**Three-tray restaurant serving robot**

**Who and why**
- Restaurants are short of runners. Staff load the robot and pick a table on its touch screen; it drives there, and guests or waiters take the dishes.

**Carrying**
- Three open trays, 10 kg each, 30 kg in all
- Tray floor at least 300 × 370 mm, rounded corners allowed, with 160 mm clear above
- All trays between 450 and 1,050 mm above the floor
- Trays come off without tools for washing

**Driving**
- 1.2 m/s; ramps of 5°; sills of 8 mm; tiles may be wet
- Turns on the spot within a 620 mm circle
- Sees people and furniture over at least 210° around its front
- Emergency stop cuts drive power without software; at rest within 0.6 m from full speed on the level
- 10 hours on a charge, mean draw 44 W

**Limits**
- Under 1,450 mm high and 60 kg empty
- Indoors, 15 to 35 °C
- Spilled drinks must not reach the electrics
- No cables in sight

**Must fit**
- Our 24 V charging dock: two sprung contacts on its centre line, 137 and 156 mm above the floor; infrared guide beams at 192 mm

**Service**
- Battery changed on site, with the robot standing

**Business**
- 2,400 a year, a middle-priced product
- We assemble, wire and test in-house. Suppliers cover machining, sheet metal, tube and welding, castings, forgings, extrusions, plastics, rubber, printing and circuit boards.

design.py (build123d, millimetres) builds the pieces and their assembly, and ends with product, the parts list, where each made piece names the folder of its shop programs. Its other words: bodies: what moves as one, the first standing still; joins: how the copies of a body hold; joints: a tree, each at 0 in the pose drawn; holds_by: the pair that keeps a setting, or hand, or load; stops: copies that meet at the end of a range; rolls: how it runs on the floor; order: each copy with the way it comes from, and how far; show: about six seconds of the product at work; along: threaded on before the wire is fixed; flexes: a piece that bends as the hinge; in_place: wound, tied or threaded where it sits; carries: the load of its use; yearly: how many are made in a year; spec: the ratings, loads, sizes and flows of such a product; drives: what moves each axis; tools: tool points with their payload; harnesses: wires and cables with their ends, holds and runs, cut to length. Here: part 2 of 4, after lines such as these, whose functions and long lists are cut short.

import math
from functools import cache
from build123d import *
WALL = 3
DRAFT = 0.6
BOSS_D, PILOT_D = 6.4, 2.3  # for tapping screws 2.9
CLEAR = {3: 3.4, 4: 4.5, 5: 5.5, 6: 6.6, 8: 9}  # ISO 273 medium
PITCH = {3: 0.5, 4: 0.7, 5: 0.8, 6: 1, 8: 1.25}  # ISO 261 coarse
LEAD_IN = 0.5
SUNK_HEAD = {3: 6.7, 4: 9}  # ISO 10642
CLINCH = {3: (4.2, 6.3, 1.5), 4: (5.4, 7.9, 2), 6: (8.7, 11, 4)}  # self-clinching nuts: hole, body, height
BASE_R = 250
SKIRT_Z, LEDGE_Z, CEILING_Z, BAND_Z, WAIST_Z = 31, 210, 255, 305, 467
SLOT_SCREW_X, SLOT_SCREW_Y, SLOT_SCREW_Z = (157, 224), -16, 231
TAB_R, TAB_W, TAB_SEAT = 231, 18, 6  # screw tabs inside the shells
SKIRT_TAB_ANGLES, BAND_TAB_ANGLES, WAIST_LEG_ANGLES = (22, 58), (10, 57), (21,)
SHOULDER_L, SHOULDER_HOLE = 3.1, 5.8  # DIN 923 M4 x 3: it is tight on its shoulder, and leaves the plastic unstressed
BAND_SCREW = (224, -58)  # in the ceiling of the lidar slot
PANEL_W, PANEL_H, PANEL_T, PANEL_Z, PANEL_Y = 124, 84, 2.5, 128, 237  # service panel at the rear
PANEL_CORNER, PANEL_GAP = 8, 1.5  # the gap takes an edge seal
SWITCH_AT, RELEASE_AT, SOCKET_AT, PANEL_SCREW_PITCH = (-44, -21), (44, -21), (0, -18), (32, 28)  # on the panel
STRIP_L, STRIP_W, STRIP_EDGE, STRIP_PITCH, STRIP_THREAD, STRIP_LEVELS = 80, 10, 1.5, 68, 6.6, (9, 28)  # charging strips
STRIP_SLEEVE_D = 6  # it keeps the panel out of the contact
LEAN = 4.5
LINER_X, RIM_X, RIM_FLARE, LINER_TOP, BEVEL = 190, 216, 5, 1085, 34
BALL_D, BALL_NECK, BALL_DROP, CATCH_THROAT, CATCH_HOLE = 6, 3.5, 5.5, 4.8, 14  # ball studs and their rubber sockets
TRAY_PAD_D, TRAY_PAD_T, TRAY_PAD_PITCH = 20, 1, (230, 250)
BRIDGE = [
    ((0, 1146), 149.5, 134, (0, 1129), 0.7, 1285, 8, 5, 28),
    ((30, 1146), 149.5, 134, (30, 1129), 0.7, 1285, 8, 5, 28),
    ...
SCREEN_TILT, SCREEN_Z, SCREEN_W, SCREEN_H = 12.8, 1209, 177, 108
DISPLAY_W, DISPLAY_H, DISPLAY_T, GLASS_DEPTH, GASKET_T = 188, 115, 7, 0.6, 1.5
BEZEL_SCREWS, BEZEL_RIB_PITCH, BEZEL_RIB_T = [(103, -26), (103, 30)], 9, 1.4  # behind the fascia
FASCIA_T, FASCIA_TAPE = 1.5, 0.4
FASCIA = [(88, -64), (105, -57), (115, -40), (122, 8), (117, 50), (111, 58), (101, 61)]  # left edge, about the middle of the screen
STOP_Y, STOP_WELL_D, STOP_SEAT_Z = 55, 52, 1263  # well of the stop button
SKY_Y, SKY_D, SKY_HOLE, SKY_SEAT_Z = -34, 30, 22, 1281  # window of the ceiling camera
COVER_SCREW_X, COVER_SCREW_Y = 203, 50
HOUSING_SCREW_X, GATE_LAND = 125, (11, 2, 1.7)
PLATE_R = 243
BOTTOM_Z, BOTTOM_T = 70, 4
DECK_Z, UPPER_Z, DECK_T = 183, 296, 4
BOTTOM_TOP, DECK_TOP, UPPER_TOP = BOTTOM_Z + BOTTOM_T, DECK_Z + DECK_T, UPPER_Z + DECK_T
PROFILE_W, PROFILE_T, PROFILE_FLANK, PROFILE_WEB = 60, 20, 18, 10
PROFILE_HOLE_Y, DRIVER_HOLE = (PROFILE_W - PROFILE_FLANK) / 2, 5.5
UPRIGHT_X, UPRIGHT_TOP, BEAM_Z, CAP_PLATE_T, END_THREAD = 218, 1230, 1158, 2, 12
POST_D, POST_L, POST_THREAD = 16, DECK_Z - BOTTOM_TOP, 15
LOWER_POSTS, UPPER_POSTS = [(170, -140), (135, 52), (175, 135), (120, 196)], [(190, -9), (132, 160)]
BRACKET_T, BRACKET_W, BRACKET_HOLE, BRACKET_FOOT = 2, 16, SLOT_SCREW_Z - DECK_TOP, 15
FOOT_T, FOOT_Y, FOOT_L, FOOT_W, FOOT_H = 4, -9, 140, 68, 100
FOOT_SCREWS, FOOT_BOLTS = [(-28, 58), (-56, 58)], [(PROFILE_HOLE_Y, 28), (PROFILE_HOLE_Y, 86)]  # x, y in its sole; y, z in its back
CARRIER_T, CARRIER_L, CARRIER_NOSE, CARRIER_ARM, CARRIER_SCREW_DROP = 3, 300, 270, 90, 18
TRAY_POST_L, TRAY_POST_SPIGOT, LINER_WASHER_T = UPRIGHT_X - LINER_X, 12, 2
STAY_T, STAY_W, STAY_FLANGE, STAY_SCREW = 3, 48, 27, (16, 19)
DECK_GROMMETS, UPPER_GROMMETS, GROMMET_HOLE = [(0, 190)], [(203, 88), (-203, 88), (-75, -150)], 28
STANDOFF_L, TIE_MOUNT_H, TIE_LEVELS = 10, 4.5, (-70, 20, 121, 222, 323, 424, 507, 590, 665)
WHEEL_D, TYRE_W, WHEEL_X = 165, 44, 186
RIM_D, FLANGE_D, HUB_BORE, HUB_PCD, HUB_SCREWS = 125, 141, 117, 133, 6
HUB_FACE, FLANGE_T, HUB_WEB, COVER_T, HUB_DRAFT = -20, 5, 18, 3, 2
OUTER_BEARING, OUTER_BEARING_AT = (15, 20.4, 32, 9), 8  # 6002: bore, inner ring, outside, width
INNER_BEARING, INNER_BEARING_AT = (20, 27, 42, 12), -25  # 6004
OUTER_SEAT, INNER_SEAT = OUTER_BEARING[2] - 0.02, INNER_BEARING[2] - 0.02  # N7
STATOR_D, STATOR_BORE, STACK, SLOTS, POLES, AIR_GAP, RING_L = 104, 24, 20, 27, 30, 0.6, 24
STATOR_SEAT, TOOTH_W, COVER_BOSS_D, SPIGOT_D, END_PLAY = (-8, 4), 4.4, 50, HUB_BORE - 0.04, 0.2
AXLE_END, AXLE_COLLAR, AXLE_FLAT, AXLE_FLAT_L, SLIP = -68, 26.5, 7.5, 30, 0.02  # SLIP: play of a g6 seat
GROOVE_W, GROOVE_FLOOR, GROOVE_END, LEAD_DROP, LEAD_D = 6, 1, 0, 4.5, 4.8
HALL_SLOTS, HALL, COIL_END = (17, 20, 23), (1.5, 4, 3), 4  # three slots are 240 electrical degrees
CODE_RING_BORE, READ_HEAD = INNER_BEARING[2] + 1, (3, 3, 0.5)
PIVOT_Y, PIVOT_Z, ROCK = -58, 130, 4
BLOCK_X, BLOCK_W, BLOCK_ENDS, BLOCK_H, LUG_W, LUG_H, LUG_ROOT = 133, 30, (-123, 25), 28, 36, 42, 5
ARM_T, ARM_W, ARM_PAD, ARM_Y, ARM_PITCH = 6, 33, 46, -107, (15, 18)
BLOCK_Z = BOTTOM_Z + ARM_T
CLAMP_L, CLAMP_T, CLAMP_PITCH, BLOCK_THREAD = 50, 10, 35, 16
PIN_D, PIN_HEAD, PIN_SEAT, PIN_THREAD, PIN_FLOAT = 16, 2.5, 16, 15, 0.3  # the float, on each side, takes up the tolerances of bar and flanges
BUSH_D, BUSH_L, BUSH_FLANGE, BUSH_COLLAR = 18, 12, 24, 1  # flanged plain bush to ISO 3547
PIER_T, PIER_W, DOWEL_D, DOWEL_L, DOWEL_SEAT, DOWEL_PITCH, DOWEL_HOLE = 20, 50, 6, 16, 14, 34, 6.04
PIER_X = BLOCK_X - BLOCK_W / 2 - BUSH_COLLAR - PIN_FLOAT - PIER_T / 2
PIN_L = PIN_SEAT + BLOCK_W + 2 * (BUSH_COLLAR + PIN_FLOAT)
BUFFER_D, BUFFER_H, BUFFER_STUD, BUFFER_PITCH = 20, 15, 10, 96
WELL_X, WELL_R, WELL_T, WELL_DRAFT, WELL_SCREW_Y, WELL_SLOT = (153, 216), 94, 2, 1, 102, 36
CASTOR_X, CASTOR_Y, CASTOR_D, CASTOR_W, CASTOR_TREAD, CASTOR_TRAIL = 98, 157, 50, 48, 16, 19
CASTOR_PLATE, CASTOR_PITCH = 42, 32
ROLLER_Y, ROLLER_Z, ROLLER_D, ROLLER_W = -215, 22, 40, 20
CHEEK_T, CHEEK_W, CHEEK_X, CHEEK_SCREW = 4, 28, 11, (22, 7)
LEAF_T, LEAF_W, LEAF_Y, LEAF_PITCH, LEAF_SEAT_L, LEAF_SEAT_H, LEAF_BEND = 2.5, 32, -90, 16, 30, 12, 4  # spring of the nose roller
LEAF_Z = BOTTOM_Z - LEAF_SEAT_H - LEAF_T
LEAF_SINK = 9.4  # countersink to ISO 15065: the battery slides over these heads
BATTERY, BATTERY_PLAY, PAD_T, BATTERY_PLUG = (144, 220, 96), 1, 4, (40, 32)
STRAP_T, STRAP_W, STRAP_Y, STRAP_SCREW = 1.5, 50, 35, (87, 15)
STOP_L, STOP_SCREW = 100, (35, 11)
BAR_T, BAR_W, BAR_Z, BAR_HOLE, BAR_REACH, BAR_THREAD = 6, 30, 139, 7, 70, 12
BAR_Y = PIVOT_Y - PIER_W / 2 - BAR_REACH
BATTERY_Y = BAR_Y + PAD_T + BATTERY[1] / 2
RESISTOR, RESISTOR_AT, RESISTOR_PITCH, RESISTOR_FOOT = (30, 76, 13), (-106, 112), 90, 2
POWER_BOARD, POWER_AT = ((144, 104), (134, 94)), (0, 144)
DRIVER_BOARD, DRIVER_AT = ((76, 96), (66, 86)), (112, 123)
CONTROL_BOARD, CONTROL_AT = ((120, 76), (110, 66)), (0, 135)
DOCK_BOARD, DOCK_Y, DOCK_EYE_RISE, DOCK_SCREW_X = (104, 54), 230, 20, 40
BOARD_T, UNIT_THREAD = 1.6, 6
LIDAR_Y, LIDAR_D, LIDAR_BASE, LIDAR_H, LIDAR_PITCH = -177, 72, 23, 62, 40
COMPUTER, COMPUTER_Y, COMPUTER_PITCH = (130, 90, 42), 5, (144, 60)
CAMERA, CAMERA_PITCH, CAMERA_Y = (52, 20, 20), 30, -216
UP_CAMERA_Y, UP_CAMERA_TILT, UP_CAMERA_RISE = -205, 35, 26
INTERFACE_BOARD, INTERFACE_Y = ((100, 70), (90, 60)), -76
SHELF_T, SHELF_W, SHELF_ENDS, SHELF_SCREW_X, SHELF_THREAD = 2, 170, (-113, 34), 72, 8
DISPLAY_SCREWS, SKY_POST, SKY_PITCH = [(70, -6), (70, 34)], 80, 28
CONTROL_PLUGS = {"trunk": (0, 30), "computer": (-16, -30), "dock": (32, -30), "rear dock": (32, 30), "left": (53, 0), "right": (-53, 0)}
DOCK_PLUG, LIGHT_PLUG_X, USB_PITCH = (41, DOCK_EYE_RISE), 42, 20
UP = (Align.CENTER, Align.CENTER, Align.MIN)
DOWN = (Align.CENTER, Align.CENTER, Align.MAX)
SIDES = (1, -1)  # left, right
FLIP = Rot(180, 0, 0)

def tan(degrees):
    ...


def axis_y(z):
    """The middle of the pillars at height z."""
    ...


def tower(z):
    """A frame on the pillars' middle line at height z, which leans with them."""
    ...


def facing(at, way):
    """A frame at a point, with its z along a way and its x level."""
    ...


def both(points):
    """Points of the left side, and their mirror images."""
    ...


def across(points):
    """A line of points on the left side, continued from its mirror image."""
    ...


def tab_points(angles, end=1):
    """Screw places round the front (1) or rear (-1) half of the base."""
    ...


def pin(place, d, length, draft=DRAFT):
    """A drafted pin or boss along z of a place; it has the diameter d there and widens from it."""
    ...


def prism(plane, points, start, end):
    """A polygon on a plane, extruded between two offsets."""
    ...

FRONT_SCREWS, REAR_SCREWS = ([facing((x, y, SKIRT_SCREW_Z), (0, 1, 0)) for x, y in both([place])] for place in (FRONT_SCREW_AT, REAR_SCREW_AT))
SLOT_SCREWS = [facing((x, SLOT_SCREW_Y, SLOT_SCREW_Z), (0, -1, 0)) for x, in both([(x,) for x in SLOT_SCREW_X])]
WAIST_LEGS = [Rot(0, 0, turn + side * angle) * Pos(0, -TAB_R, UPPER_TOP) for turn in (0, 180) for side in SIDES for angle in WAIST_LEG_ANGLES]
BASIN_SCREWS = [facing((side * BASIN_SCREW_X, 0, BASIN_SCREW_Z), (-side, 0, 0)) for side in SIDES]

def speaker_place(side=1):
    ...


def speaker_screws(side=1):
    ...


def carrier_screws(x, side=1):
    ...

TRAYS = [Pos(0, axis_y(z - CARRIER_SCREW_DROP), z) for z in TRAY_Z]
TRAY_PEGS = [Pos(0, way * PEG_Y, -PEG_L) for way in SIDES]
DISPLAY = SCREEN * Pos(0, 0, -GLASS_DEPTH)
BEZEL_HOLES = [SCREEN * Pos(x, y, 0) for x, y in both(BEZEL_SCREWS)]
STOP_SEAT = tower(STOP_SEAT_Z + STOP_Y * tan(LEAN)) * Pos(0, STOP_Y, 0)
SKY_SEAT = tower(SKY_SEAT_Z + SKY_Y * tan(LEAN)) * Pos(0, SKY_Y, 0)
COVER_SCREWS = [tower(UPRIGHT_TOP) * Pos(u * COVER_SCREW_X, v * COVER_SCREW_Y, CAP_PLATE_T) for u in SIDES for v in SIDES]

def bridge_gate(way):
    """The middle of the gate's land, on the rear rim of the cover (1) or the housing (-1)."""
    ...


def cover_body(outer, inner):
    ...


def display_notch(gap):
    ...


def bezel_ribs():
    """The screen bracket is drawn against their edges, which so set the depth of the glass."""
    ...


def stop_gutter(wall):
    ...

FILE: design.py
def cover_moulding():
    with BuildPart() as cover:
        add(cover_body(0, WALL))
        bosses = [pin(place, BOSS_D, 40) for place in COVER_SCREWS]
        wells = [pin(STOP_SEAT * Pos(0, 0, -WALL), STOP_WELL_D + 4, 30, 15), pin(SKY_SEAT * Pos(0, 0, -2), SKY_D + 5, 10, 3)]
        add(Compound(bosses + wells + bezel_ribs()) & cover_body(WALL - 1, None))
        add(stop_gutter(2) & cover_body(WALL - 0.5, None))
        add(stop_gutter(0), mode=Mode.SUBTRACT)
        add([pin(STOP_SEAT, STOP_WELL_D, 30, 15), pin(SKY_SEAT, SKY_D + 0.4, 10, 3)], mode=Mode.SUBTRACT)
        add([pin(place, PILOT_D, BRIDGE[-1][5] - 0.5 - place.position.Z, -DRAFT) for place in COVER_SCREWS], mode=Mode.SUBTRACT)
        with Locations(STOP_SEAT):
            Cylinder(8.1, 3 * WALL, mode=Mode.SUBTRACT)  # panel hole 16.2, IEC 60947-5-1
        with Locations(SKY_SEAT):
            Hole(SKY_HOLE / 2, 2 * WALL)
        add(display_notch(0.6), mode=Mode.SUBTRACT)
        with Locations(bridge_gate(1)):
            Box(*GATE_LAND)
    return cover.part


def make_bridge_cover():
    with BuildPart() as cover:
        add(cover_moulding())
        with Locations(BEZEL_HOLES):
            CounterSinkHole(CLEAR[3] / 2, SUNK_HEAD[3] / 2, 2 * WALL, counter_sink_angle=90)
    return cover.part


def make_display_gasket():
    """A frame of foam tape on the glass, which the fascia squeezes by a third."""
    with BuildPart() as gasket:
        with BuildSketch():
            Rectangle(SCREEN_W + 7, SCREEN_H + 7)
            Rectangle(SCREEN_W + 1, SCREEN_H + 1, mode=Mode.SUBTRACT)
        extrude(amount=GASKET_T)
    return gasket.part


def make_fascia():
    with BuildPart() as fascia:
        with BuildSketch():
            with BuildLine():
                for side in SIDES:
                    edge = [(side * x, y) for x, y in FASCIA]
                    for k in (0, 2, 4):
                        ThreePointArc(*edge[k : k + 3])
                for x, y in (FASCIA[0], FASCIA[-1]):
                    Line((-x, y), (x, y))
            make_face()
            RectangleRounded(SCREEN_W, SCREEN_H, 1.5, mode=Mode.SUBTRACT)
        extrude(amount=FASCIA_T)
    return fascia.part


def make_sky_window():
    with BuildPart() as window:
        Cylinder(SKY_D / 2, FASCIA_T, align=UP)
    return window.part


# ======== Places of the inside
def grid(place, pitch):
    return [place * Pos(u * pitch[0] / 2, v * pitch[1] / 2, 0) for u in SIDES for v in SIDES]


def level(points, z):
    return [Pos(x, y, z) for x, y in points]


def raised(places, z):
    return [place * Pos(0, 0, z) for place in places]


def under(places, z=0):
    """For screws that come from the other side, z behind the places."""
    return [place * Pos(0, 0, -z) * FLIP for place in places]


def plan(places):
    return [(place.position.X, place.position.Y) for place in places]


def hanging(face):
    """A shell bracket under the lidar deck, by the place of the hole in its face."""
    return Plane((face.position.X, face.position.Y, DECK_Z), x_dir=-face.z_axis.direction, z_dir=(0, 0, -1)).location


HALVES = [Rot(0, 0, 0), Rot(0, 0, 180)]  # the right wheel is the left one turned round
WHEELS = [half * facing((WHEEL_X, 0, WHEEL_D / 2), (1, 0, 0)) * Rot(0, 0, 180) for half in HALVES]  # the axle's flat is below, its groove on top
WELLS = [half * Pos(0, 0, BOTTOM_TOP) for half in HALVES]
WELL_FEET = [Pos(WHEEL_X, way * WELL_SCREW_Y, 0) for way in SIDES]
WELL_SCREWS = [well * foot for well in WELLS for foot in WELL_FEET]
BLOCKS = level(both([(BLOCK_X, 0)]), BLOCK_Z)
CLAMP_HOLES, ARM_HOLES = [Pos(0, way * CLAMP_PITCH / 2, 0) for way in SIDES], grid(Pos(0, ARM_Y, 0), ARM_PITCH)
CLAMPS = level(both([(BLOCK_X, 0)]), WHEEL_D / 2 - AXLE_FLAT - CLAMP_T)
ARMS = [BLOCKS[0] * Pos(0, 0, -ARM_T), BLOCKS[1] * Rot(0, 180, 0)]  # the right arm is the left one turned over
PIERS = [Pos(0, PIVOT_Y, BOTTOM_TOP) * half * Pos(PIER_X, 0, 0) for half in HALVES]
PIN_BORE, DOWEL_SEATS = facing((PIER_T / 2, 0, PIVOT_Z - BOTTOM_TOP), (1, 0, 0)), [Pos(0, way * DOWEL_PITCH / 2, 0) for way in SIDES]
PIVOTS = [pier * PIN_BORE for pier in PIERS]
DOWELS = [pier * seat for pier in PIERS for seat in DOWEL_SEATS]
BUSHES = [facing((side * BLOCK_X + way * BLOCK_W / 2, PIVOT_Y, PIVOT_Z), (way, 0, 0)) for side in SIDES for way in SIDES]
BUFFER_STANDOFFS = under(level(both([(BLOCK_X, PIVOT_Y + way * BUFFER_PITCH / 2) for way in SIDES]), DECK_Z))
CASTORS = [Location((x, y, BOTTOM_Z), (0, 0, 90)) for x, y in both([(CASTOR_X, -CASTOR_Y), (CASTOR_X, CASTOR_Y)])]
CASTOR_WHEELS = [castor * Location((CASTOR_TRAIL, 0, CASTOR_D / 2 - BOTTOM_Z), (side * 90, 0, 0)) for castor in CASTORS for side in SIDES]
CASTOR_SCREWS = [place for castor in CASTORS for place in grid(castor, (CASTOR_PITCH, CASTOR_PITCH))]
ROLLERS = [facing((0, end * ROLLER_Y, ROLLER_Z), (1, 0, 0)) for end in SIDES]  # the tail has one like the nose
CHEEKS = [Pos(0, end * ROLLER_Y, z) * half * Pos(CHEEK_X, 0, 0) * FLIP for end, z in zip(SIDES, (LEAF_Z, BOTTOM_Z)) for half in HALVES]
CHEEK_SCREWS = [cheek * Pos(CHEEK_SCREW[0], way * CHEEK_SCREW[1], 0) for cheek in CHEEKS for way in SIDES]
LEAF_SEAT, LEAF_HOLES = Pos(0, LEAF_Y, BOTTOM_Z - LEAF_SEAT_H), grid(Pos(0, LEAF_Y, LEAF_Z), (LEAF_PITCH, LEAF_PITCH))
LEAF_SCREWS = level(plan(LEAF_HOLES), BOTTOM_TOP - (LEAF_SINK - SUNK_HEAD[4]) / 2)
BATTERY_STOP = Location((0, BATTERY_Y + BATTERY[1] / 2, BOTTOM_TOP), (0, 0, 90))
BATTERY_BAR = facing((0, BAR_Y, BAR_Z), (0, -1, 0))
BAR_SCREWS = [BATTERY_BAR * Pos(side * PIER_X, 0, 0) for side in SIDES]
BAR_SEATS = [facing((0, way * PIER_W / 2, BAR_Z - BOTTOM_TOP), (0, way, 0)) for way in SIDES]
BATTERY_SCREWS = [BATTERY_STOP * Pos(STOP_SCREW[1], way * STOP_SCREW[0], 0) for way in SIDES] + grid(Pos(0, STRAP_Y, BOTTOM_TOP), [2 * v for v in STRAP_SCREW])
PANEL = Plane((0, PANEL_Y, PANEL_Z), x_dir=(-1, 0, 0), z_dir=(0, 1, 0)).location
STRIPS = [PANEL * Pos(0, y, PANEL_T) for y in STRIP_LEVELS]
STRIP_SCREWS = [strip * Pos(side * STRIP_PITCH / 2, 0, 0) for strip in STRIPS for side in SIDES]
PANEL_SCREWS = grid(PANEL * Pos(*SOCKET_AT), PANEL_SCREW_PITCH)
STAY = facing((0, PANEL_Y, BOTTOM_TOP + POST_L / 2), (0, -1, 0))
STAY_SCREWS = under(level([(0, PANEL_Y - STAY_SCREW[1])], BOTTOM_TOP)) + level(both([(STAY_SCREW[0], PANEL_Y - STAY_SCREW[1])]), DECK_Z)
RESISTOR_SEAT = Pos(*RESISTOR_AT, DECK_Z) * FLIP
RESISTOR_SCREWS = [RESISTOR_SEAT * Pos(0, way * RESISTOR_PITCH / 2, 0) for way in SIDES]
REAR_NUTS = raised(REAR_SCREWS, -CLINCH[4][2])  # they face the skirt, and are the seats of its screws' shoulders
SHELL_BRACKETS = [Location((place.position.X, SLOT_SCREW_Y, DECK_TOP), (0, 0, 90)) for place in SLOT_SCREWS] + [hanging(face) for face in REAR_NUTS + FRONT_SCREWS]
BAND_STANDOFFS = under(level(both([BAND_SCREW]), UPPER_Z))
POWER = Pos(*POWER_AT, BOTTOM_TOP)
DRIVERS = level(both([DRIVER_AT]), BOTTOM_TOP)
CONTROL = Pos(*CONTROL_AT, DECK_TOP)
LOWER_STANDOFFS = grid(POWER, POWER_BOARD[1]) + [place for driver in DRIVERS for place in grid(driver, DRIVER_BOARD[1])]
CONTROL_STANDOFFS = grid(CONTROL, CONTROL_BOARD[1])
LIDAR = Pos(0, LIDAR_Y, DECK_TOP)
LIDAR_SCREWS = grid(LIDAR, (LIDAR_PITCH, LIDAR_PITCH))
COMPUTER_SEAT = Pos(0, COMPUTER_Y, DECK_TOP)
COMPUTER_SCREWS = grid(COMPUTER_SEAT, COMPUTER_PITCH)
FRONT_CAMERA = facing((0, CAMERA_Y, UPPER_Z - STANDOFF_L - CAMERA[1] / 2), (0, -1, 0))
CAMERA_STANDOFFS = level(both([(CAMERA_PITCH / 2, CAMERA_Y - 12)]), UPPER_Z - STANDOFF_L)
CAMERA_BRACKET = Location((0, UP_CAMERA_Y, UPPER_TOP), (0, 0, -90))
CAMERA_SEAT = Pos(0, 0, BRACKET_T / 2) * Rot(0, UP_CAMERA_TILT, 0) * Location((-UP_CAMERA_RISE, 0, BRACKET_T / 2), (0, 0, 90))
CAMERA_FEET = [Pos(x, 0, 0) for x in (13, 23)]
FEET = [Pos(0, FOOT_Y, UPPER_TOP) * half * Pos(UPRIGHT_X, 0, 0) for half in HALVES]
FOOT_SOLE = [Pos(x, way * y, 0) for x, y in FOOT_SCREWS for way in SIDES]
FOOT_BACK = [facing((-FOOT_T, way * y, z), (-1, 0, 0)) for y, z in FOOT_BOLTS for way in SIDES]
FOOT_HOLES = [foot * place for foot in FEET for place in FOOT_SOLE]
UPRIGHT_NUTS = [foot * place for foot in FEET for place in FOOT_BACK]
UPRIGHTS = [tower(WAIST_Z) * Pos(side * (UPRIGHT_X + PROFILE_T / 2), 0, 0) for side in SIDES]
TRAY_POSTS = carrier_screws(LINER_X, 1) + carrier_screws(LINER_X, -1)
TRAY_INSERTS = under([tray * peg for tray in TRAYS for peg in TRAY_PEGS])
BEAM_BOLTS = [tower(BEAM_Z) * facing((side * (UPRIGHT_X + PROFILE_T), way * PROFILE_HOLE_Y, 0), (side, 0, 0)) for side in SIDES for way in SIDES]
UPRIGHT_BOLTS = UPRIGHT_NUTS[:4] + TRAY_POSTS[:6] + BEAM_BOLTS[:2]  # all that pass the left upright
CAP_PLATES = [tower(UPRIGHT_TOP) * half * Pos(UPRIGHT_X + PROFILE_T / 2, 0, 0) for half in HALVES]
SHELF = tower(BEAM_Z) * Pos(0, 0, PROFILE_T / 2)
SHELF_SCREWS = grid(SHELF, (2 * SHELF_SCREW_X, 2 * PROFILE_HOLE_Y))
INTERFACE = SHELF * Pos(0, INTERFACE_Y, SHELF_T)
INTERFACE_TOP = INTERFACE * Pos(0, 0, STANDOFF_L)
SKY_CAMERA = SHELF * Pos(0, SKY_Y, SHELF_T + SKY_POST)
SPEAKERS = [speaker_place(side) * half for side, half in zip(SIDES, HALVES)]
INTERFACE_STANDOFFS = grid(INTERFACE, INTERFACE_BOARD[1])
SKY_POSTS = [SHELF * Pos(side * SKY_PITCH / 2, SKY_Y, SHELF_T) for side in SIDES]
SCREEN_BRACKET = DISPLAY * Pos(0, 0, -DISPLAY_T - SHELF_T)
ANTENNAS = [Pos(side * 45, axis_y(BEAM_Z) + 62, BRIDGE[0][3][1] + WALL) * half for side, half in zip(SIDES, HALVES)]

# Sockets of bought units, each in its unit's own frame, with z out of the mouth
USB_SOCKETS = [facing((-COMPUTER[0] / 2, k * USB_PITCH, COMPUTER[2] / 2), (-1, 0, 0)) for k in (-1, 0, 1)]
LINK_SOCKET = facing((CONTROL_PLUGS["computer"][0], COMPUTER[1] / 2, COMPUTER[2] / 2), (0, 1, 0))
LIDAR_SOCKET = facing((0, LIDAR_D / 2 + 3, 8), (0, 1, 0))
BATTERY_SOCKET = facing((BATTERY_PLUG[0], -BATTERY[1] / 2, BATTERY_PLUG[1]), (0, -1, 0))
MIC_SOCKETS = [Pos(side * 30, -29, BOARD_T + 5) for side in SIDES]
CAMERA_SOCKET = Location((-CAMERA[0] / 2, 0, CAMERA[2] / 2 - 2), (0, -90, 0))
DISPLAY_SOCKET = Pos(0, 12, -DISPLAY_T - 4) * FLIP
SKY_SOCKET = Pos(0, -8, -4) * FLIP
INTERFACE_SOCKETS = {
    name: Location((side * (INTERFACE_BOARD[0][0] / 2 - 7), y, BOARD_T + 8), (0, 0, 90))
    for name, side, y in (("feed", 1, 1), ("left speaker", 1, 16), ("sky", 1, -16), ("right speaker", -1, 16), ("display", -1, -8))
}

# Tie mounts: the bundle runs along x of each
STRAP_X = BATTERY[0] / 2 + BATTERY_PLAY + STRAP_T
MOTOR_TIES = [facing((side * STRAP_X, STRAP_Y + 8, 132), (side, 0, 0)) for side in SIDES]
BATTERY_TIES = [facing((STRAP_X, STRAP_Y, 158), (1, 0, 0)), facing((PIER_X - PIER_T / 2, PIVOT_Y, 158), (-1, 0, 0))]
DOCK_TIES = [Location((x, y, DECK_TOP), (0, 0, 90)) for x, y in ((158, -118), (105, -25), (105, 50))]
DECK_TIES = [Pos(side * 150, 105, DECK_TOP) for side in SIDES]
PILLAR_TIES = [[upright * Plane((0, PROFILE_W / 2, z), x_dir=(0, 0, 1), z_dir=(0, 1, 0)).location for z in TIE_LEVELS] for upright in UPRIGHTS]
BEAM_TIES = [tower(BEAM_Z) * Pos(side * 155, 0, PROFILE_WEB / 2) for side in SIDES]
LIDAR_TIE = Pos(-65, -72, DECK_TOP)
CAMERA_TIES = [Location((x, y, UPPER_Z), (180, 0, 90)) for x, y in ((-90, -60), (-104, -155))]
TIE_HOSTS = {
    "Battery strap-1": [*MOTOR_TIES, BATTERY_TIES[0]],
    "Pivot pier-1": BATTERY_TIES[1:],
    "Lidar deck-1": [*DOCK_TIES, *DECK_TIES, LIDAR_TIE],
    "Upper deck-1": CAMERA_TIES,
    "Upright-1": PILLAR_TIES[0],
    "Upright-2": PILLAR_TIES[1],
    "Crossbeam-1": BEAM_TIES,
}
TIES = [place for places in TIE_HOSTS.values() for place in places]


def bracket_feet(brackets):
    return [bracket * Pos(BRACKET_FOOT, 0, 0) for bracket in brackets]


def bracket_faces(brackets, grip):
    return [bracket * facing((-grip, 0, BRACKET_HOLE), (-1, 0, 0)) for bracket in brackets]


BRACKET_NUTS = under(bracket_faces(SHELL_BRACKETS[: len(SLOT_SCREWS)], 0), BRACKET_T) + REAR_NUTS


# ======== Frame
def round_plate(thickness, tab_angles, holes, windows=()):
    """A deck. holes: places by diameter, tapped at 3, 4 and 6, reamed for the dowels; windows: sketches."""
    tabs = tab_points(tab_angles) + tab_points(tab_angles, -1)
    reliefs = [(x, y + math.copysign(TAB_SEAT + 30, y), TAB_W + 4, 60) for x, y in tabs]
    with BuildPart() as plate:
        with BuildSketch():
            Circle(PLATE_R)
            for window in windows:
                add(window, mode=Mode.SUBTRACT)
            for x, y, width, length in reliefs:
                with Locations((x, y)):
                    RectangleRounded(width, length, 2, mode=Mode.SUBTRACT)
            for diameter, points in {**holes, 4: holes[4] + tabs}.items():
                with Locations(points):
                    Circle(diameter / 2, mode=Mode.SUBTRACT)
        extrude(amount=thickness)
    return plate.part


def arm_outline(side_play=0, end_play=0):
    """The left rocker arm in plan, x from the middle of its block, y from the wheel's axle."""
    half, pad, x = ARM_W / 2 + side_play, ARM_PAD / 2, CASTOR_X - BLOCK_X
    rear, front = ARM_Y + ARM_PITCH[1] / 2 + 10 + end_play, -CASTOR_Y - pad - end_play
    inboard = [(x - pad - side_play, front), (x - pad - side_play, pad - CASTOR_Y + end_play), (-half, ARM_Y + end_play), (-half, rear)]
    return [(half, rear), (half, BLOCK_ENDS[0] - 8 - end_play), (x + pad + side_play, front), *inboard]


def rocker_window(side):
    """Room for a wheel and its rocker."""
    inner, outer, reach = WELL_X[0] + WELL_T + 1, WELL_X[1] - WELL_T - 1, WELL_R - WELL_T - 1
    edge, rear = PIER_X + PIER_T / 2 - 3, BLOCK_ENDS[1] + 7
    arm = [(BLOCK_X + x, y) for x, y in arm_outline(3, 6)[1:-2]]
    corners = [*arm, (edge, ARM_Y + 8), (edge, rear), (inner, rear), (inner, reach), (outer, reach), (outer, -reach), (arm[0][0], -reach)]
    with BuildSketch() as window:
        Polygon(*[(side * x, y) for x, y in corners[::-side]], align=None)
        fillet(window.vertices(), 6)
    return window.sketch


def make_bottom_plate():
    holes = {
        3: plan(LOWER_STANDOFFS),
        4: plan([place for place in CASTOR_SCREWS + CHEEK_SCREWS if place.position.Y > 0] + WELL_SCREWS),
        CLEAR[4]: plan(BATTERY_SCREWS + STAY_SCREWS[:1]),
        DOWEL_HOLE: plan(DOWELS),
        CLEAR[6]: both(LOWER_POSTS) + plan(PIERS),
        10: both([BAND_SCREW]),  # way of the driver
    }
    with BuildPart() as plate:
        add(round_plate(BOTTOM_T, SKIRT_TAB_ANGLES, holes, [rocker_window(side) for side in SIDES]))
        with Locations(level(plan(LEAF_HOLES), BOTTOM_T)):
            CounterSinkHole(CLEAR[4] / 2, LEAF_SINK / 2, counter_sink_angle=90)
    return plate.part


def make_lidar_deck():
    holes = {
        3: plan(CONTROL_STANDOFFS),
        4: plan(COMPUTER_SCREWS + RESISTOR_SCREWS + bracket_feet(SHELL_BRACKETS)),
        6: plan(BUFFER_STANDOFFS),
        CLEAR[3]: plan(LIDAR_SCREWS),
        CLEAR[4]: plan(STAY_SCREWS[1:]),
        CLEAR[6]: both(LOWER_POSTS + UPPER_POSTS) + plan(PIERS),
        10: both([BAND_SCREW]),  # way of the driver
        GROMMET_HOLE: DECK_GROMMETS,
    }
    return round_plate(DECK_T, (), holes, [Pos(0, end * (DOCK_Y + 16)) * RectangleRounded(DOCK_BOARD[0] + 8, 40, 2) for end in SIDES])


def make_upper_deck():
    holes = {
        4: plan(WAIST_LEGS + BAND_STANDOFFS + [CAMERA_BRACKET * foot for foot in CAMERA_FEET]),
        CLINCH[6][0]: plan(FOOT_HOLES),
        CLEAR[3]: plan(CAMERA_STANDOFFS),
        CLEAR[6]: both(UPPER_POSTS),
        GROMMET_HOLE: UPPER_GROMMETS,
    }
    return round_plate(DECK_T, BAND_TAB_ANGLES, holes)


def turned(points):
    """A solid of revolution about z, from its outline as (diameter, z)."""
    with BuildPart() as body:
        with BuildSketch(Plane.XZ):
            Polygon(*[(diameter / 2, z) for diameter, z in points], align=None)
        revolve(axis=Axis.Z)
    return body.part


def tapped_hole(place, size, depth):
    """A blind tapped hole along -z of a place, drilled 2.5 pitches deeper."""
    core, bottom = size - PITCH[size], -depth - 2.5 * PITCH[size]
    return place * turned([(0, 0), (size, 0), (size, -depth), (core, -depth), (core, bottom), (0, bottom - 0.3 * core)])


def make_post():
    with BuildPart() as post:
        Cylinder(POST_D / 2, POST_L, align=UP)
        chamfer(post.edges().filter_by(GeomType.CIRCLE), LEAD_IN)
        add([tapped_hole(end, 6, POST_THREAD) for end in (FLIP, Pos(0, 0, POST_L))], mode=Mode.SUBTRACT)
    return post.part


def make_tray_post():
    """Its spigot passes the liner and a foam washer, so that the carrier is clamped on metal."""
    shoulder = WALL + LINER_WASHER_T
    with BuildPart() as post:
        spigot = [(TRAY_POST_SPIGOT - 2 * LEAD_IN, 0), (TRAY_POST_SPIGOT, LEAD_IN), (TRAY_POST_SPIGOT, shoulder)]
        add(turned([(0, 0), *spigot, (POST_D, shoulder), (POST_D, TRAY_POST_L - LEAD_IN), (POST_D - 2 * LEAD_IN, TRAY_POST_L), (0, TRAY_POST_L)]))
        for end in (FLIP, Pos(0, 0, TRAY_POST_L)):
            add(tapped_hole(end, 6, END_THREAD), mode=Mode.SUBTRACT)
    return post.part


def make_liner_washer():
    """It presses the liner against the carrier."""
    return ring(TRAY_POST_SPIGOT - 0.2, POST_D, 0, LINER_WASHER_T)


def folded(plane, points, thickness, width):
    """A strip of sheet along a middle line; the inside bend radius is one thickness."""
    with BuildPart() as strip:
        with BuildSketch(plane):
            with BuildLine():
                FilletPolyline(*points, radius=1.5 * thickness)
            trace(line_width=thickness)
        extrude(amount=width / 2, both=True)
    return strip.part


def angle_piece(foot, height, thickness, width):
    """An angle with its heel on the y axis, its foot toward x and its leg upright."""
    x = math.copysign(thickness / 2, foot)
    return folded(Plane.XZ, [(foot, thickness / 2), (x, thickness / 2), (x, height)], thickness, width)


def make_shell_bracket():
    with BuildPart() as bracket:
        add(angle_piece(BRACKET_FOOT + 8, BRACKET_HOLE + 8, BRACKET_T, BRACKET_W))
        with Locations((BRACKET_FOOT, 0, 0)):
            Hole(CLEAR[4] / 2)
        with Locations(facing((0, 0, BRACKET_HOLE), (1, 0, 0))):
            Hole(CLINCH[4][0] / 2)
    return bracket.part

def make_panel_stay():
    """It backs the service panel, and leads the dock's push into both decks."""
    own, y = STAY.inverse(), (POST_L - STAY_T) / 2
    with BuildPart() as stay:
        add(folded(Plane.YZ, across([(y, STAY_T / 2), (y, STAY_FLANGE)]), STAY_T, STAY_W))
        for places, diameter in ((PANEL_SCREWS + STAY_SCREWS, 4), ([PANEL * Pos(*SOCKET_AT)], 18)):
            with Locations([own * place for place in places]):
                Hole(diameter / 2, STAY_T)
    return stay.part


def cheek_piece(drop):
    with BuildPart() as cheek:
        add(angle_piece(CHEEK_SCREW[0] + 8, drop + 9, CHEEK_T, CHEEK_W))
        fillet(cheek.edges().filter_by(Axis.X).group_by(Axis.Z)[-1], 11)
        with Locations((CHEEK_SCREW[0], 0, 0)), GridLocations(0, 2 * CHEEK_SCREW[1], 1, 2):
            Hole(CLEAR[4] / 2)
        with Locations(facing((0, 0, drop), (1, 0, 0))):
            Hole(CLEAR[6] / 2)
    return cheek.part


def make_roller_cheek():
    return cheek_piece(BOTTOM_Z - ROLLER_Z)


def make_nose_cheek():
    return cheek_piece(LEAF_Z - ROLLER_Z)


def make_nose_leaf():
    """19 N/mm. It cushions a dip of the nose, and lets the roller ride over a sill without lifting the drive wheels."""
    root, half = LEAF_Y + LEAF_SEAT_L / 2, CHEEK_X + CHEEK_SCREW[0] + 8
    with BuildPart() as leaf:
        with BuildSketch() as outline:
            Polygon(*across([(half, ROLLER_Y - CHEEK_W / 2), (half, ROLLER_Y + CHEEK_W / 2), (LEAF_W / 2, ROLLER_Y + CHEEK_W), (LEAF_W / 2, root)]), align=None)
            fillet(outline.vertices(), 4)
            with Locations(plan(LEAF_HOLES + CHEEK_SCREWS[:4])):
                Circle(CLEAR[4] / 2, mode=Mode.SUBTRACT)
        extrude(amount=LEAF_T)
    return leaf.part


def make_leaf_seat():
    with BuildPart() as seat:
        Box(LEAF_W, LEAF_SEAT_L, LEAF_SEAT_H, align=UP)
        with GridLocations(LEAF_PITCH, LEAF_PITCH, 2, 2):
            Hole(CLEAR[4] / 2)
    return seat.part


def make_battery_stop():
    with BuildPart() as stop:
        add(angle_piece(STOP_SCREW[1] + 8, 24, STRAP_T, STOP_L))
        fillet(stop.edges().filter_by(Axis.X).group_by(Axis.Z)[-1], 5)
        with Locations((STOP_SCREW[1], 0, 0)), GridLocations(0, 2 * STOP_SCREW[0], 1, 2):
            Hole(CLINCH[4][0] / 2)
    return stop.part


def make_battery_strap():
    x, top = STRAP_X - STRAP_T / 2, BATTERY[2] + PAD_T + STRAP_T / 2
    with BuildPart() as strap:
        add(folded(Plane.XZ, across([(x, top), (x, STRAP_T / 2), (STRAP_SCREW[0] + 8, STRAP_T / 2)]), STRAP_T, STRAP_W))
        with GridLocations(2 * STRAP_SCREW[0], 2 * STRAP_SCREW[1], 2, 2):
            Hole(CLINCH[4][0] / 2)
    return strap.part


def make_battery_bar():
    """It presses the battery back against its stop, and is unscrewed from ahead."""
    with BuildPart() as bar:
        with BuildSketch():
            RectangleRounded(2 * PIER_X + PIER_T, BAR_W, 5)
            with GridLocations(2 * PIER_X, 0, 2, 1):
                Circle(BAR_HOLE / 2, mode=Mode.SUBTRACT)
        extrude(amount=BAR_T)
    return bar.part


def make_battery_pad():
    with BuildPart() as pad:
        Box(BATTERY[0] - 20, BAR_W, PAD_T, align=UP)
    return pad.part


def make_camera_bracket():
    reach = Vector(-UP_CAMERA_RISE - 10, 0).rotate(Axis.Z, -UP_CAMERA_TILT)
    with BuildPart() as bracket:
        add(folded(Plane.XZ, [(30, BRACKET_T / 2), (0, BRACKET_T / 2), (reach.X, BRACKET_T / 2 + reach.Y)], BRACKET_T, CAMERA_PITCH + 14))
        with Locations((24, 0, 0)), GridLocations(0, CAMERA_PITCH + 10, 1, 2):  # room for the screws of the front camera
            Box(24, 20, 3 * BRACKET_T, mode=Mode.SUBTRACT)
        with Locations(CAMERA_FEET):
            Hole(CLEAR[4] / 2)
        with Locations(CAMERA_SEAT), GridLocations(CAMERA_PITCH, 0, 2, 1):
            Hole(CLEAR[3] / 2)
    return bracket.part


def make_upright_foot():
    with BuildPart() as foot:
        add(angle_piece(-FOOT_W, FOOT_H, FOOT_T, FOOT_L))
        add(prism(Plane.YZ, across([(PROFILE_W / 2, FOOT_H), (FOOT_L / 2, 26), (FOOT_L / 2, 0)]), -FOOT_W, 0), mode=Mode.INTERSECT)
        with Locations(*FOOT_SOLE, *FOOT_BACK, Pos(UPPER_POSTS[0][0] - UPRIGHT_X, 0, 0)):
            Hole(CLEAR[6] / 2)
    return foot.part


def profile_section():
    """Aluminium extrusion 20 x 60: a web between two solid flanks, which take the bolts."""
    with BuildSketch() as profile:
        with GridLocations(0, 2 * PROFILE_HOLE_Y, 1, 2):
            Rectangle(PROFILE_T, PROFILE_FLANK)
        Rectangle(PROFILE_WEB, 2 * PROFILE_HOLE_Y)
        fillet(profile.vertices(), 1)
    return profile.sketch


def up_the_lean(z):
    return (z - WAIST_Z) / math.cos(math.radians(LEAN))


def make_upright():
    own = UPRIGHTS[0].inverse()
    with BuildPart() as upright:
        extrude(Pos(0, 0, up_the_lean(UPRIGHT_TOP)) * profile_section(), amount=UPRIGHT_TOP, dir=(0, 0, -1))
        split(bisect_by=Plane(own * Pos(0, 0, UPPER_TOP)), keep=Keep.TOP)
        for places, diameter in ((BASIN_SCREWS[:1], 6), (UPRIGHT_BOLTS, CLEAR[6]), (speaker_screws(), DRIVER_HOLE)):
            with Locations([own * place for place in places]):
                Hole(diameter / 2)
        add([tapped_hole(Pos(0, way * PROFILE_HOLE_Y, up_the_lean(UPRIGHT_TOP)), 6, END_THREAD) for way in SIDES], mode=Mode.SUBTRACT)
    return upright.part


def make_crossbeam():
    ends = [facing((side * UPRIGHT_X, way * PROFILE_HOLE_Y, 0), (side, 0, 0)) for side in SIDES for way in SIDES]
    with BuildPart() as beam:
        extrude(Rot(0, 90, 0) * profile_section(), amount=UPRIGHT_X, both=True)
        add([tapped_hole(place, 6, END_THREAD) for place in ends], mode=Mode.SUBTRACT)
        add([tapped_hole(tower(BEAM_Z).inverse() * place, 4, SHELF_THREAD) for place in SHELF_SCREWS], mode=Mode.SUBTRACT)
        with GridLocations(2 * HOUSING_SCREW_X, 2 * PROFILE_HOLE_Y, 2, 2):
            Hole(CLEAR[3] / 2)
    return beam.part


def make_cap_plate():
    reach = COVER_SCREW_X - UPRIGHT_X - PROFILE_T / 2
    with BuildPart() as plate:
        with BuildSketch() as outline:
            half = [(PROFILE_T / 2, PROFILE_W / 2), (reach + 8, COVER_SCREW_Y + 7), (reach - 7, COVER_SCREW_Y + 7)]
            Polygon(*half, *[(x, -y) for x, y in reversed(half)], align=None)
            fillet(outline.vertices(), 3)
            with GridLocations(0, 2 * PROFILE_HOLE_Y, 1, 2):
                Circle(CLEAR[6] / 2, mode=Mode.SUBTRACT)
            with Locations((reach, 0)), GridLocations(0, 2 * COVER_SCREW_Y, 1, 2):
                Circle(CLEAR[3] / 2, mode=Mode.SUBTRACT)
        extrude(amount=CAP_PLATE_T)
    return plate.part


def make_tray_carrier():
    """Its top, on which the tray's pads lie, is z = 0."""
    middle, x, drop = -CARRIER_T / 2, LINER_X - CARRIER_T / 2, CARRIER_SCREW_DROP - TRAY_PAD_T
    corner = [(CARRIER_NOSE / 2, CARRIER_L / 2), (x - 14, CARRIER_ARM / 2)]
    with BuildPart() as carrier:
        add(folded(Plane.XZ, across([(x, middle), (x, -drop - 10)]), CARRIER_T, CARRIER_ARM))
        fillet(carrier.edges().filter_by(Axis.X).group_by(Axis.Z)[0], 8)
        add(prism(Plane.XY, across(corner + [(u, -v) for u, v in reversed(corner)]), -CARRIER_T, 0))
        front, *_, rear = carrier.edges().filter_by(Axis.Z).group_by(Axis.Y)
        fillet(front + rear, 20)
        with Locations(TRAY_PEGS):
            Hole(CATCH_HOLE / 2)
        with Locations(facing((0, 0, -drop), (1, 0, 0))), GridLocations(2 * PROFILE_HOLE_Y, 0, 2, 1):
            Hole(CLEAR[6] / 2)
    return carrier.part


def make_board_shelf():
    """It lies on the crossbeam, and carries the interface board and the ceiling camera."""
    own, (front, rear) = SHELF.inverse(), SHELF_ENDS
    with BuildPart() as shelf:
        with BuildSketch(), Locations((0, (front + rear) / 2)):
            RectangleRounded(SHELF_W, rear - front, 5)
        extrude(amount=SHELF_T)
        for places, diameter in ((SHELF_SCREWS, CLEAR[4]), (INTERFACE_STANDOFFS + SKY_POSTS, CLINCH[3][0])):
            with Locations([own * place for place in places]):
                Hole(diameter / 2)
    return shelf.part


def make_screen_bracket():
    """A flat plate behind the display, which holds it in the bridge cover."""
    (x, low), high = BEZEL_SCREWS[0], DISPLAY_SCREWS[1][1]
    with BuildPart() as bracket:
        with BuildSketch():
            with Locations((0, (low + high) / 2)):
                RectangleRounded(2 * x + 16, high - low + 18, 5)
            with Locations((0, DISPLAY_SOCKET.position.Y)):  # for the display's plug
                RectangleRounded(80, 36, 6, mode=Mode.SUBTRACT)
            for points, diameter in ((DISPLAY_SCREWS, CLEAR[3]), (BEZEL_SCREWS, CLINCH[3][0])):
                with Locations(both(points)):
                    Circle(diameter / 2, mode=Mode.SUBTRACT)
        extrude(amount=SHELF_T)
    return bracket.part


def make_service_panel():
    with BuildPart() as panel:
        with BuildSketch():
            RectangleRounded(PANEL_W, PANEL_H, PANEL_CORNER)
        extrude(amount=BASE_R - PANEL_Y + 1, taper=1)
        with Locations(Location((0, 0, -PANEL_Y), (90, 0, 0))):
            Cylinder(BASE_R, 2 * PANEL_H, mode=Mode.INTERSECT)
        with BuildSketch(Plane.XY.offset(PANEL_T)):
            RectangleRounded(PANEL_W - 2 * PANEL_T, PANEL_H - 2 * PANEL_T, PANEL_CORNER - PANEL_T)
        extrude(amount=BASE_R - PANEL_Y, taper=-1, mode=Mode.SUBTRACT)
        screws, sleeves = grid(Pos(*SOCKET_AT), PANEL_SCREW_PITCH), both([(STRIP_PITCH / 2, y) for y in STRIP_LEVELS])
        for points, diameter in ((screws, CLEAR[4]), (sleeves, STRIP_SLEEVE_D + 0.2), ([SWITCH_AT, RELEASE_AT], 23), ([SOCKET_AT], 8.2)):
            with Locations(points):
                Hole(diameter / 2)
    return panel.part


def make_charging_strip():
    with BuildPart() as strip:
        with BuildSketch(Plane.YZ):
            RectangleRounded(STRIP_W, STRIP_W, STRIP_EDGE, align=(Align.CENTER, Align.MIN))
        extrude(amount=STRIP_L / 2, both=True)
        add([tapped_hole(Pos(side * STRIP_PITCH / 2, 0, 0) * FLIP, 4, STRIP_THREAD) for side in SIDES], mode=Mode.SUBTRACT)
    return strip.part


# ======== Hub motors and suspension
def rim_diameter(along):
    """The hub's cast rim, on which the tyre is bonded."""
    return RIM_D - 2 * along * tan(HUB_DRAFT / 2)


def bore_mouth(diameter, z, way, stock):
    """The edge at which a bore begins and runs on in a way along z. Its lead-in is turned, not cast."""
    return [(diameter - 2 * stock, z)] if stock else [(diameter + 2 * LEAD_IN, z), (diameter, z + way * LEAD_IN)]


def hub_outline(stock=0):
    """With stock: the casting, whose seats are drafted."""
    seat, width = OUTER_SEAT, OUTER_BEARING[3]
    face, back, slope = HUB_FACE - stock, HUB_FACE + FLANGE_T, 2 * tan(HUB_DRAFT) * bool(stock)
    mouth, floor, step = OUTER_BEARING_AT - stock, OUTER_BEARING_AT + width + END_PLAY - stock, RING_L / 2 - stock
    outside = [(0, TYRE_W / 2), (rim_diameter(20) - 4, TYRE_W / 2), (rim_diameter(20), 20), (rim_diameter(back), back), (FLANGE_D - 0.3, back), (FLANGE_D, face)]
    bore = [*bore_mouth(HUB_BORE, face, 1, stock), (HUB_BORE - 2 * stock - slope * (step - face) / 2, step), (HUB_BORE - 3.4, step), (HUB_BORE - 4, HUB_WEB - 2), (HUB_BORE - 8, HUB_WEB)]
    boss = [(seat + 11, HUB_WEB), (seat + 8, HUB_WEB - 1.5), (seat + 7, mouth), *bore_mouth(seat, mouth, 1, stock), (seat - 2 * stock - slope * width, floor), (seat - 4.5, floor), (seat - 5, HUB_WEB + 1), (0, HUB_WEB + 1)]
    return outside + bore + boss


def make_hub():
    with BuildPart() as hub:
        add(turned(hub_outline()))
        with PolarLocations(HUB_PCD / 2, HUB_SCREWS):
            Hole(4 / 2)
    return hub.part


def hub_cover_outline(stock=0):
    seat, width = INNER_SEAT, INNER_BEARING[3]
    back, nose, slope = HUB_FACE - COVER_T, INNER_BEARING_AT - 3, 2 * tan(HUB_DRAFT) * bool(stock)
    face, spigot, mouth, floor = HUB_FACE + stock, HUB_FACE + 3, INNER_BEARING_AT + width + stock, INNER_BEARING_AT + stock
    outside = [(seat - 6, nose), (COVER_BOSS_D - 0.3, nose), (COVER_BOSS_D, back), (FLANGE_D - 0.2, back), (FLANGE_D, face)]
    register = [(SPIGOT_D + 2 * stock + 3 * slope, face), (SPIGOT_D + 2 * stock, spigot - LEAD_IN), (SPIGOT_D + 2 * stock - 2 * LEAD_IN, spigot), (HUB_BORE - 6, spigot), (HUB_BORE - 7, HUB_FACE)]
    boss = [(COVER_BOSS_D + 0.8, HUB_FACE), (COVER_BOSS_D, mouth), *bore_mouth(seat, mouth, -1, stock), (seat - 2 * stock - slope * width, floor), (seat - 5.6, floor)]
    return outside + register + boss


def make_hub_cover():
    with BuildPart() as cover:
        add(turned(hub_cover_outline()))
        with PolarLocations(HUB_PCD / 2, HUB_SCREWS):
            Hole(CLEAR[4] / 2)
    return cover.part


def axle_ends():
    """The outboard and the inboard outline, each from its end to the collar. Journals g6, as only the outer rings turn; stator seat 0.03 tight."""
    small, large, seat = OUTER_BEARING[0] - SLIP, INNER_BEARING[0] - SLIP, STATOR_BORE + 0.03
    tip, step = OUTER_BEARING_AT + OUTER_BEARING[3], INNER_BEARING_AT + INNER_BEARING[3]
    shoulder = STATOR_SEAT[1]
    outboard = [(small - 2 * LEAD_IN, tip), (small, tip - LEAD_IN), (small, OUTER_BEARING_AT), (19, OUTER_BEARING_AT), (AXLE_COLLAR, OUTER_BEARING_AT - 1)]
    inboard = [(large - 2 * LEAD_IN, AXLE_END), (large, AXLE_END + LEAD_IN), (large, step)]
    inboard += [(seat - 2 * LEAD_IN, step), (seat, step + LEAD_IN), (seat, shoulder), (AXLE_COLLAR, shoulder)]
    return outboard, inboard


def make_axle():
    outboard, inboard = axle_ends()
    with BuildPart() as axle:
        add(turned([(0, outboard[0][1]), *outboard, *reversed(inboard), (0, AXLE_END)]))
        with Locations((0, AXLE_FLAT, AXLE_END)):  # the flat takes the motor's torque
            Box(AXLE_COLLAR, 10, AXLE_FLAT_L, align=(Align.CENTER, Align.MIN, Align.MIN), mode=Mode.SUBTRACT)
        with BuildSketch(Plane.XZ.offset(GROOVE_FLOOR)):  # way of the leads, and keyway of the stator
            with Locations((0, AXLE_END)):
                SlotCenterToCenter(2 * (GROOVE_END - AXLE_END), GROOVE_W, rotation=90)
        extrude(amount=AXLE_COLLAR, mode=Mode.SUBTRACT)
    return axle.part


def ring(bore, outside, start, end):
    return turned([(bore, start), (outside, start), (outside, end), (bore, end)])


def make_lead_seal():
    """Sealant round the leads fills the groove, from the axle's end to past the inboard bearing."""
    bore, *_, width = INNER_BEARING
    with BuildPart() as seal:
        with BuildSketch(Plane.XY.offset(AXLE_END)):
            with Locations((0, -GROOVE_FLOOR)):
                Rectangle(GROOVE_W, bore, align=(Align.CENTER, Align.MAX))
            Circle((bore - SLIP) / 2, mode=Mode.INTERSECT)
            with Locations((0, -LEAD_DROP)):
                Circle(LEAD_D / 2, mode=Mode.SUBTRACT)
        extrude(amount=INNER_BEARING_AT + width - AXLE_END)
    return seal.part


HALLS = [Rot(0, 0, 360 * (k + 0.5) / SLOTS) * Pos(STATOR_D / 2 - 1, 0, -STACK / 2) for k in HALL_SLOTS]


def make_stator():
    """Laminations on a carrier whose tongue keys into the axle's groove."""
    with BuildPart() as stator:
        with BuildSketch():
            Circle(STATOR_D / 2)
            Circle(STATOR_D / 2 - 2, mode=Mode.SUBTRACT)
            with PolarLocations(STATOR_D / 2, SLOTS, 180 / SLOTS):
                Rectangle(6, 2, mode=Mode.SUBTRACT)
            with PolarLocations(STATOR_D / 2 - 10, SLOTS):
                Rectangle(18, TOOTH_W)
            Circle(STATOR_D / 2 - 16)
            Circle(STATOR_D / 2 - 21, mode=Mode.SUBTRACT)
        extrude(amount=STACK / 2, both=True)
        add([ring(STATOR_BORE, STATOR_D - 41, 0, 3), ring(STATOR_BORE, STATOR_BORE + 9, *STATOR_SEAT), ring(54, 58, -9, 0)])
        with Locations((0, -GROOVE_FLOOR - 0.5, STATOR_SEAT[0])):
            Box(GROOVE_W - 0.05, STATOR_BORE / 2, GROOVE_END - STATOR_SEAT[0], align=(Align.CENTER, Align.MAX, Align.MIN))
        with Locations(HALLS):  # three slot mouths are widened for the Hall sensors
            Box(HALL[0] + 1, HALL[1] + 0.1, HALL[2] + 1, align=UP, mode=Mode.SUBTRACT)
    return stator.part


def make_winding():
    with BuildPart() as winding:
        with BuildSketch(*[Rot(0, 0, 360 * k / SLOTS) * facing((STATOR_D / 2 - 15, 0, 0), (1, 0, 0)) for k in range(SLOTS)]):
            RectangleRounded(TOOTH_W + 4, STACK + 2 * COIL_END, 3.5)
            Rectangle(TOOTH_W, STACK, mode=Mode.SUBTRACT)
        extrude(amount=12)
        add(ring(STATOR_D - 33, STATOR_D - 28, -STACK / 2 - 3, -STACK / 2 - 1))  # the links between the coils
    return winding.part


def make_hall_board():
    """An arc on the coil ends. Its three sensors stand in the slot mouths, 0.85 from the magnets."""
    with BuildPart() as board:
        with BuildSketch(Plane.XY.offset(-STACK / 2 - COIL_END)):
            with BuildLine():
                arc = CenterArc((0, 0), STATOR_D / 2 - 6, 360 * HALL_SLOTS[0] / SLOTS, 360 * (HALL_SLOTS[-1] + 1 - HALL_SLOTS[0]) / SLOTS)
            SlotArc(arc, 12)
        extrude(amount=-BOARD_T)
        with Locations(raised(HALLS, 1)):
            Box(*HALL, align=UP)
            with GridLocations(0, 1.27, 1, 3):
                Box(0.4, 0.4, COIL_END + 2, align=DOWN)
    return board.part


def make_encoder_board():
    """It carries the encoder's read head, which faces the middle of the code ring's track."""
    face = -9 - BOARD_T
    with BuildPart() as board:
        add(ring(36, 60, face, face + BOARD_T))
        with Locations(((CODE_RING_BORE + COVER_BOSS_D) / 4, 0, face)):
            Box(*READ_HEAD, align=DOWN)
    return board.part


def make_encoder_ring():
    return ring(CODE_RING_BORE, COVER_BOSS_D, INNER_BEARING_AT + INNER_BEARING[3], INNER_BEARING_AT + INNER_BEARING[3] + 1.5)


def make_magnet_ring():
    with BuildPart() as rotor:
        with BuildSketch():
            Circle(HUB_BORE / 2 - 1)
            Circle(STATOR_D / 2 + AIR_GAP, mode=Mode.SUBTRACT)
            with PolarLocations(STATOR_D / 2, POLES):
                Rectangle(7, 1.2, mode=Mode.SUBTRACT)
        extrude(amount=STACK / 2, both=True)
        add(ring(HUB_BORE - 6, HUB_BORE - 0.06, -RING_L / 2, RING_L / 2))
    return rotor.part


def make_tyre():
    back, edge = HUB_FACE + FLANGE_T, TYRE_W / 2
    with BuildPart() as tyre:
        add(turned([(FLANGE_D + 1, -edge), (WHEEL_D, -edge), (WHEEL_D, edge), (rim_diameter(edge) + 0.06, edge), (rim_diameter(back) + 0.06, back), (FLANGE_D + 1, back)]))
        fillet(tyre.edges().filter_by(GeomType.CIRCLE).group_by(SortBy.RADIUS)[-1], 9)
        add([ring(WHEEL_D - 4, WHEEL_D + 2, at - 1, at + 1) for at in (-7, 7)], mode=Mode.SUBTRACT)
    return tyre.part


def bearing_rings(bore, middle, outside, width):
    return ring(bore, middle, 0, width), ring(middle + 0.2, outside, 0, width)


def make_axle_block():
    """The rocker's body; its underside is z = 0. The axle's seat is open below, so that the wheel drops out with its lead."""
    (front, rear), seat, rise = BLOCK_ENDS, INNER_BEARING[0], WHEEL_D / 2 - BLOCK_Z
    with BuildPart() as block:
        with BuildSketch(Plane.YZ) as outline:
            for y, length, height in (((front + rear) / 2, rear - front, BLOCK_H), (PIVOT_Y, LUG_W, BLOCK_H + LUG_H)):
                with Locations((y, 0)):
                    Rectangle(length, height, align=(Align.CENTER, Align.MIN))
            fillet(outline.vertices().group_by(Axis.Y)[1].sort_by(Axis.X)[1:3], LUG_ROOT)
            SlotCenterToCenter(2 * rise, seat, rotation=90, mode=Mode.SUBTRACT)
            chamfer(outline.vertices().group_by(Axis.Y)[0].sort_by(Axis.X)[-3:-1], 2 * LEAD_IN)
        extrude(amount=BLOCK_W / 2, both=True)
        with Locations([BLOCKS[0].inverse() * place for place in BUSHES[:2]]):
            CounterSinkHole(BUSH_D / 2, BUSH_D / 2 + LEAD_IN, counter_sink_angle=90)
        add([tapped_hole(place, 6, BLOCK_THREAD) for place in under(CLAMP_HOLES + ARM_HOLES)], mode=Mode.SUBTRACT)
    return block.part


def make_axle_clamp():
    """It bears on the axle's flat and takes the motor's torque; the flat's shoulder against its edge sets the track."""
    with BuildPart() as clamp:
        Box(BLOCK_W, CLAMP_L, CLAMP_T, align=UP)
        with Locations(CLAMP_HOLES):
            Hole(CLEAR[6] / 2)
    return clamp.part


def make_rocker_arm():
    with BuildPart() as arm:
        with BuildSketch() as outline:
            Polygon(*reversed(arm_outline()), align=None)
            fillet(outline.vertices(), 5)
            with Locations(ARM_HOLES):
                Circle(CLEAR[6] / 2, mode=Mode.SUBTRACT)
            with Locations((CASTOR_X - BLOCK_X, -CASTOR_Y)), GridLocations(CASTOR_PITCH, CASTOR_PITCH, 2, 2):
                Circle(4 / 2, mode=Mode.SUBTRACT)
        extrude(amount=ARM_T)
    return arm.part


def make_pivot_pier():
    """It stands between the two lower decks and holds the rocker's pin in an H7 bore. Two dowels in its foot set the wheel's toe."""
    with BuildPart() as pier:
        Box(PIER_T, PIER_W, POST_L, align=UP)
        with Locations(PIN_BORE):
            CounterSinkHole(PIN_D / 2, PIN_D / 2 + LEAD_IN, PIN_SEAT, counter_sink_angle=90)
            Hole(CLEAR[8] / 2)
        add([tapped_hole(end, 6, POST_THREAD) for end in (FLIP, Pos(0, 0, POST_L))], mode=Mode.SUBTRACT)
        add([tapped_hole(seat, 6, BAR_THREAD) for seat in BAR_SEATS], mode=Mode.SUBTRACT)  # whichever edge faces ahead holds the battery bar
        with Locations(DOWEL_SEATS):
            Hole(DOWEL_D / 2, DOWEL_SEAT)
    return pier.part


def pin_shank():
    """From the tip to the head's rim."""
    shank = PIN_D - SLIP
    return [(shank - 2 * LEAD_IN, 0), (shank, LEAD_IN), (shank, PIN_L), (BUSH_FLANGE, PIN_L), (BUSH_FLANGE, PIN_L + PIN_HEAD)]


def make_pivot_pin():
    """A screw draws it against the floor of its bore, which leaves the rocker its end float."""
    with BuildPart() as pivot:
        add(turned([(0, 0), *pin_shank(), (0, PIN_L + PIN_HEAD)]))
        add(tapped_hole(FLIP, 8, PIN_THREAD), mode=Mode.SUBTRACT)
    return pivot.part


def make_pivot_bush():
    bore, end = PIN_D + 0.04, BUSH_COLLAR - BUSH_L
    return turned([(bore, end), (BUSH_D - 0.6, end), (BUSH_D, end + 0.6), (BUSH_D, 0), (BUSH_FLANGE, 0), (BUSH_FLANGE, BUSH_COLLAR), (bore, BUSH_COLLAR)])


def make_bump_stop():
    """A rubber buffer on a stud."""
    with BuildPart() as buffer:
        Cylinder(BUFFER_D / 2, BUFFER_H, align=UP)
        Cylinder(6 / 2, BUFFER_STUD, align=DOWN)
    return buffer.part


def arch(radius, low):
    """A round top about the wheel's axis, on two drafted legs that reach down to low; z = 0 is the bottom plate."""
    rise, lean = WHEEL_D / 2 - BOTTOM_TOP, math.radians(WELL_DRAFT)
    y, z = radius * math.cos(lean), rise + radius * math.sin(lean)
    foot = y + (z - low) * tan(WELL_DRAFT)
    with BuildSketch(Plane.YZ) as outline:
        with BuildLine():
            ThreePointArc((y, z), (0, rise + radius), (-y, z))
            Polyline((-y, z), (-foot, low), (foot, low), (y, z))
        make_face()
    return outline.sketch


def well_body(inset):
    """The wheel well as a solid, less an inset; with an inset it runs past the open side."""
    inner, outer, top = WELL_X[0] + inset, WELL_X[1] - inset, 2 * WELL_R
    lean = top * tan(WELL_DRAFT)
    with BuildPart() as body:
        extrude(arch(WELL_R - inset, -inset), amount=BASE_R, dir=(1, 0, 0))
        add(prism(Plane.XZ, [(inner, -inset), (outer, -inset), (outer - lean, top), (inner + lean, top)], -top, top), mode=Mode.INTERSECT)
        fillet([edge for face in body.faces().sort_by(SortBy.AREA).filter_by(GeomType.PLANE)[-2:] for edge in face.edges().sort_by(Axis.Z)[1:]], 5 - inset)
    return body.part


def axle_slot(width):
    with BuildPart() as slot:
        extrude(arch(width / 2, -1), amount=WHEEL_X, dir=(1, 0, 0))
    return slot.part


def make_wheel_well():
    """It shuts the tyre and what it throws off from the electrics."""
    with BuildPart() as well:
        with BuildSketch(), Locations((WHEEL_X, 0)):
            SlotCenterToCenter(2 * WELL_SCREW_Y, TAB_W, rotation=90)
        extrude(amount=WALL, taper=WELL_DRAFT)
        add(well_body(0))
        add([well_body(WELL_T), axle_slot(WELL_SLOT)], mode=Mode.SUBTRACT)
        with Locations(WELL_FEET):
            Hole(SHOULDER_HOLE / 2, WALL)
    return well.part


# ======== Bought units
def make_castor_plate():
    with BuildPart() as mount:
        with BuildSketch():
            RectangleRounded(CASTOR_PLATE, CASTOR_PLATE, 4)
            with GridLocations(CASTOR_PITCH, CASTOR_PITCH, 2, 2):
                Circle(2.5, mode=Mode.SUBTRACT)
        extrude(amount=-2)
        Cylinder(15, 9, align=DOWN)  # ball race
        Cylinder(4, 31.5, align=DOWN)
    return mount.part
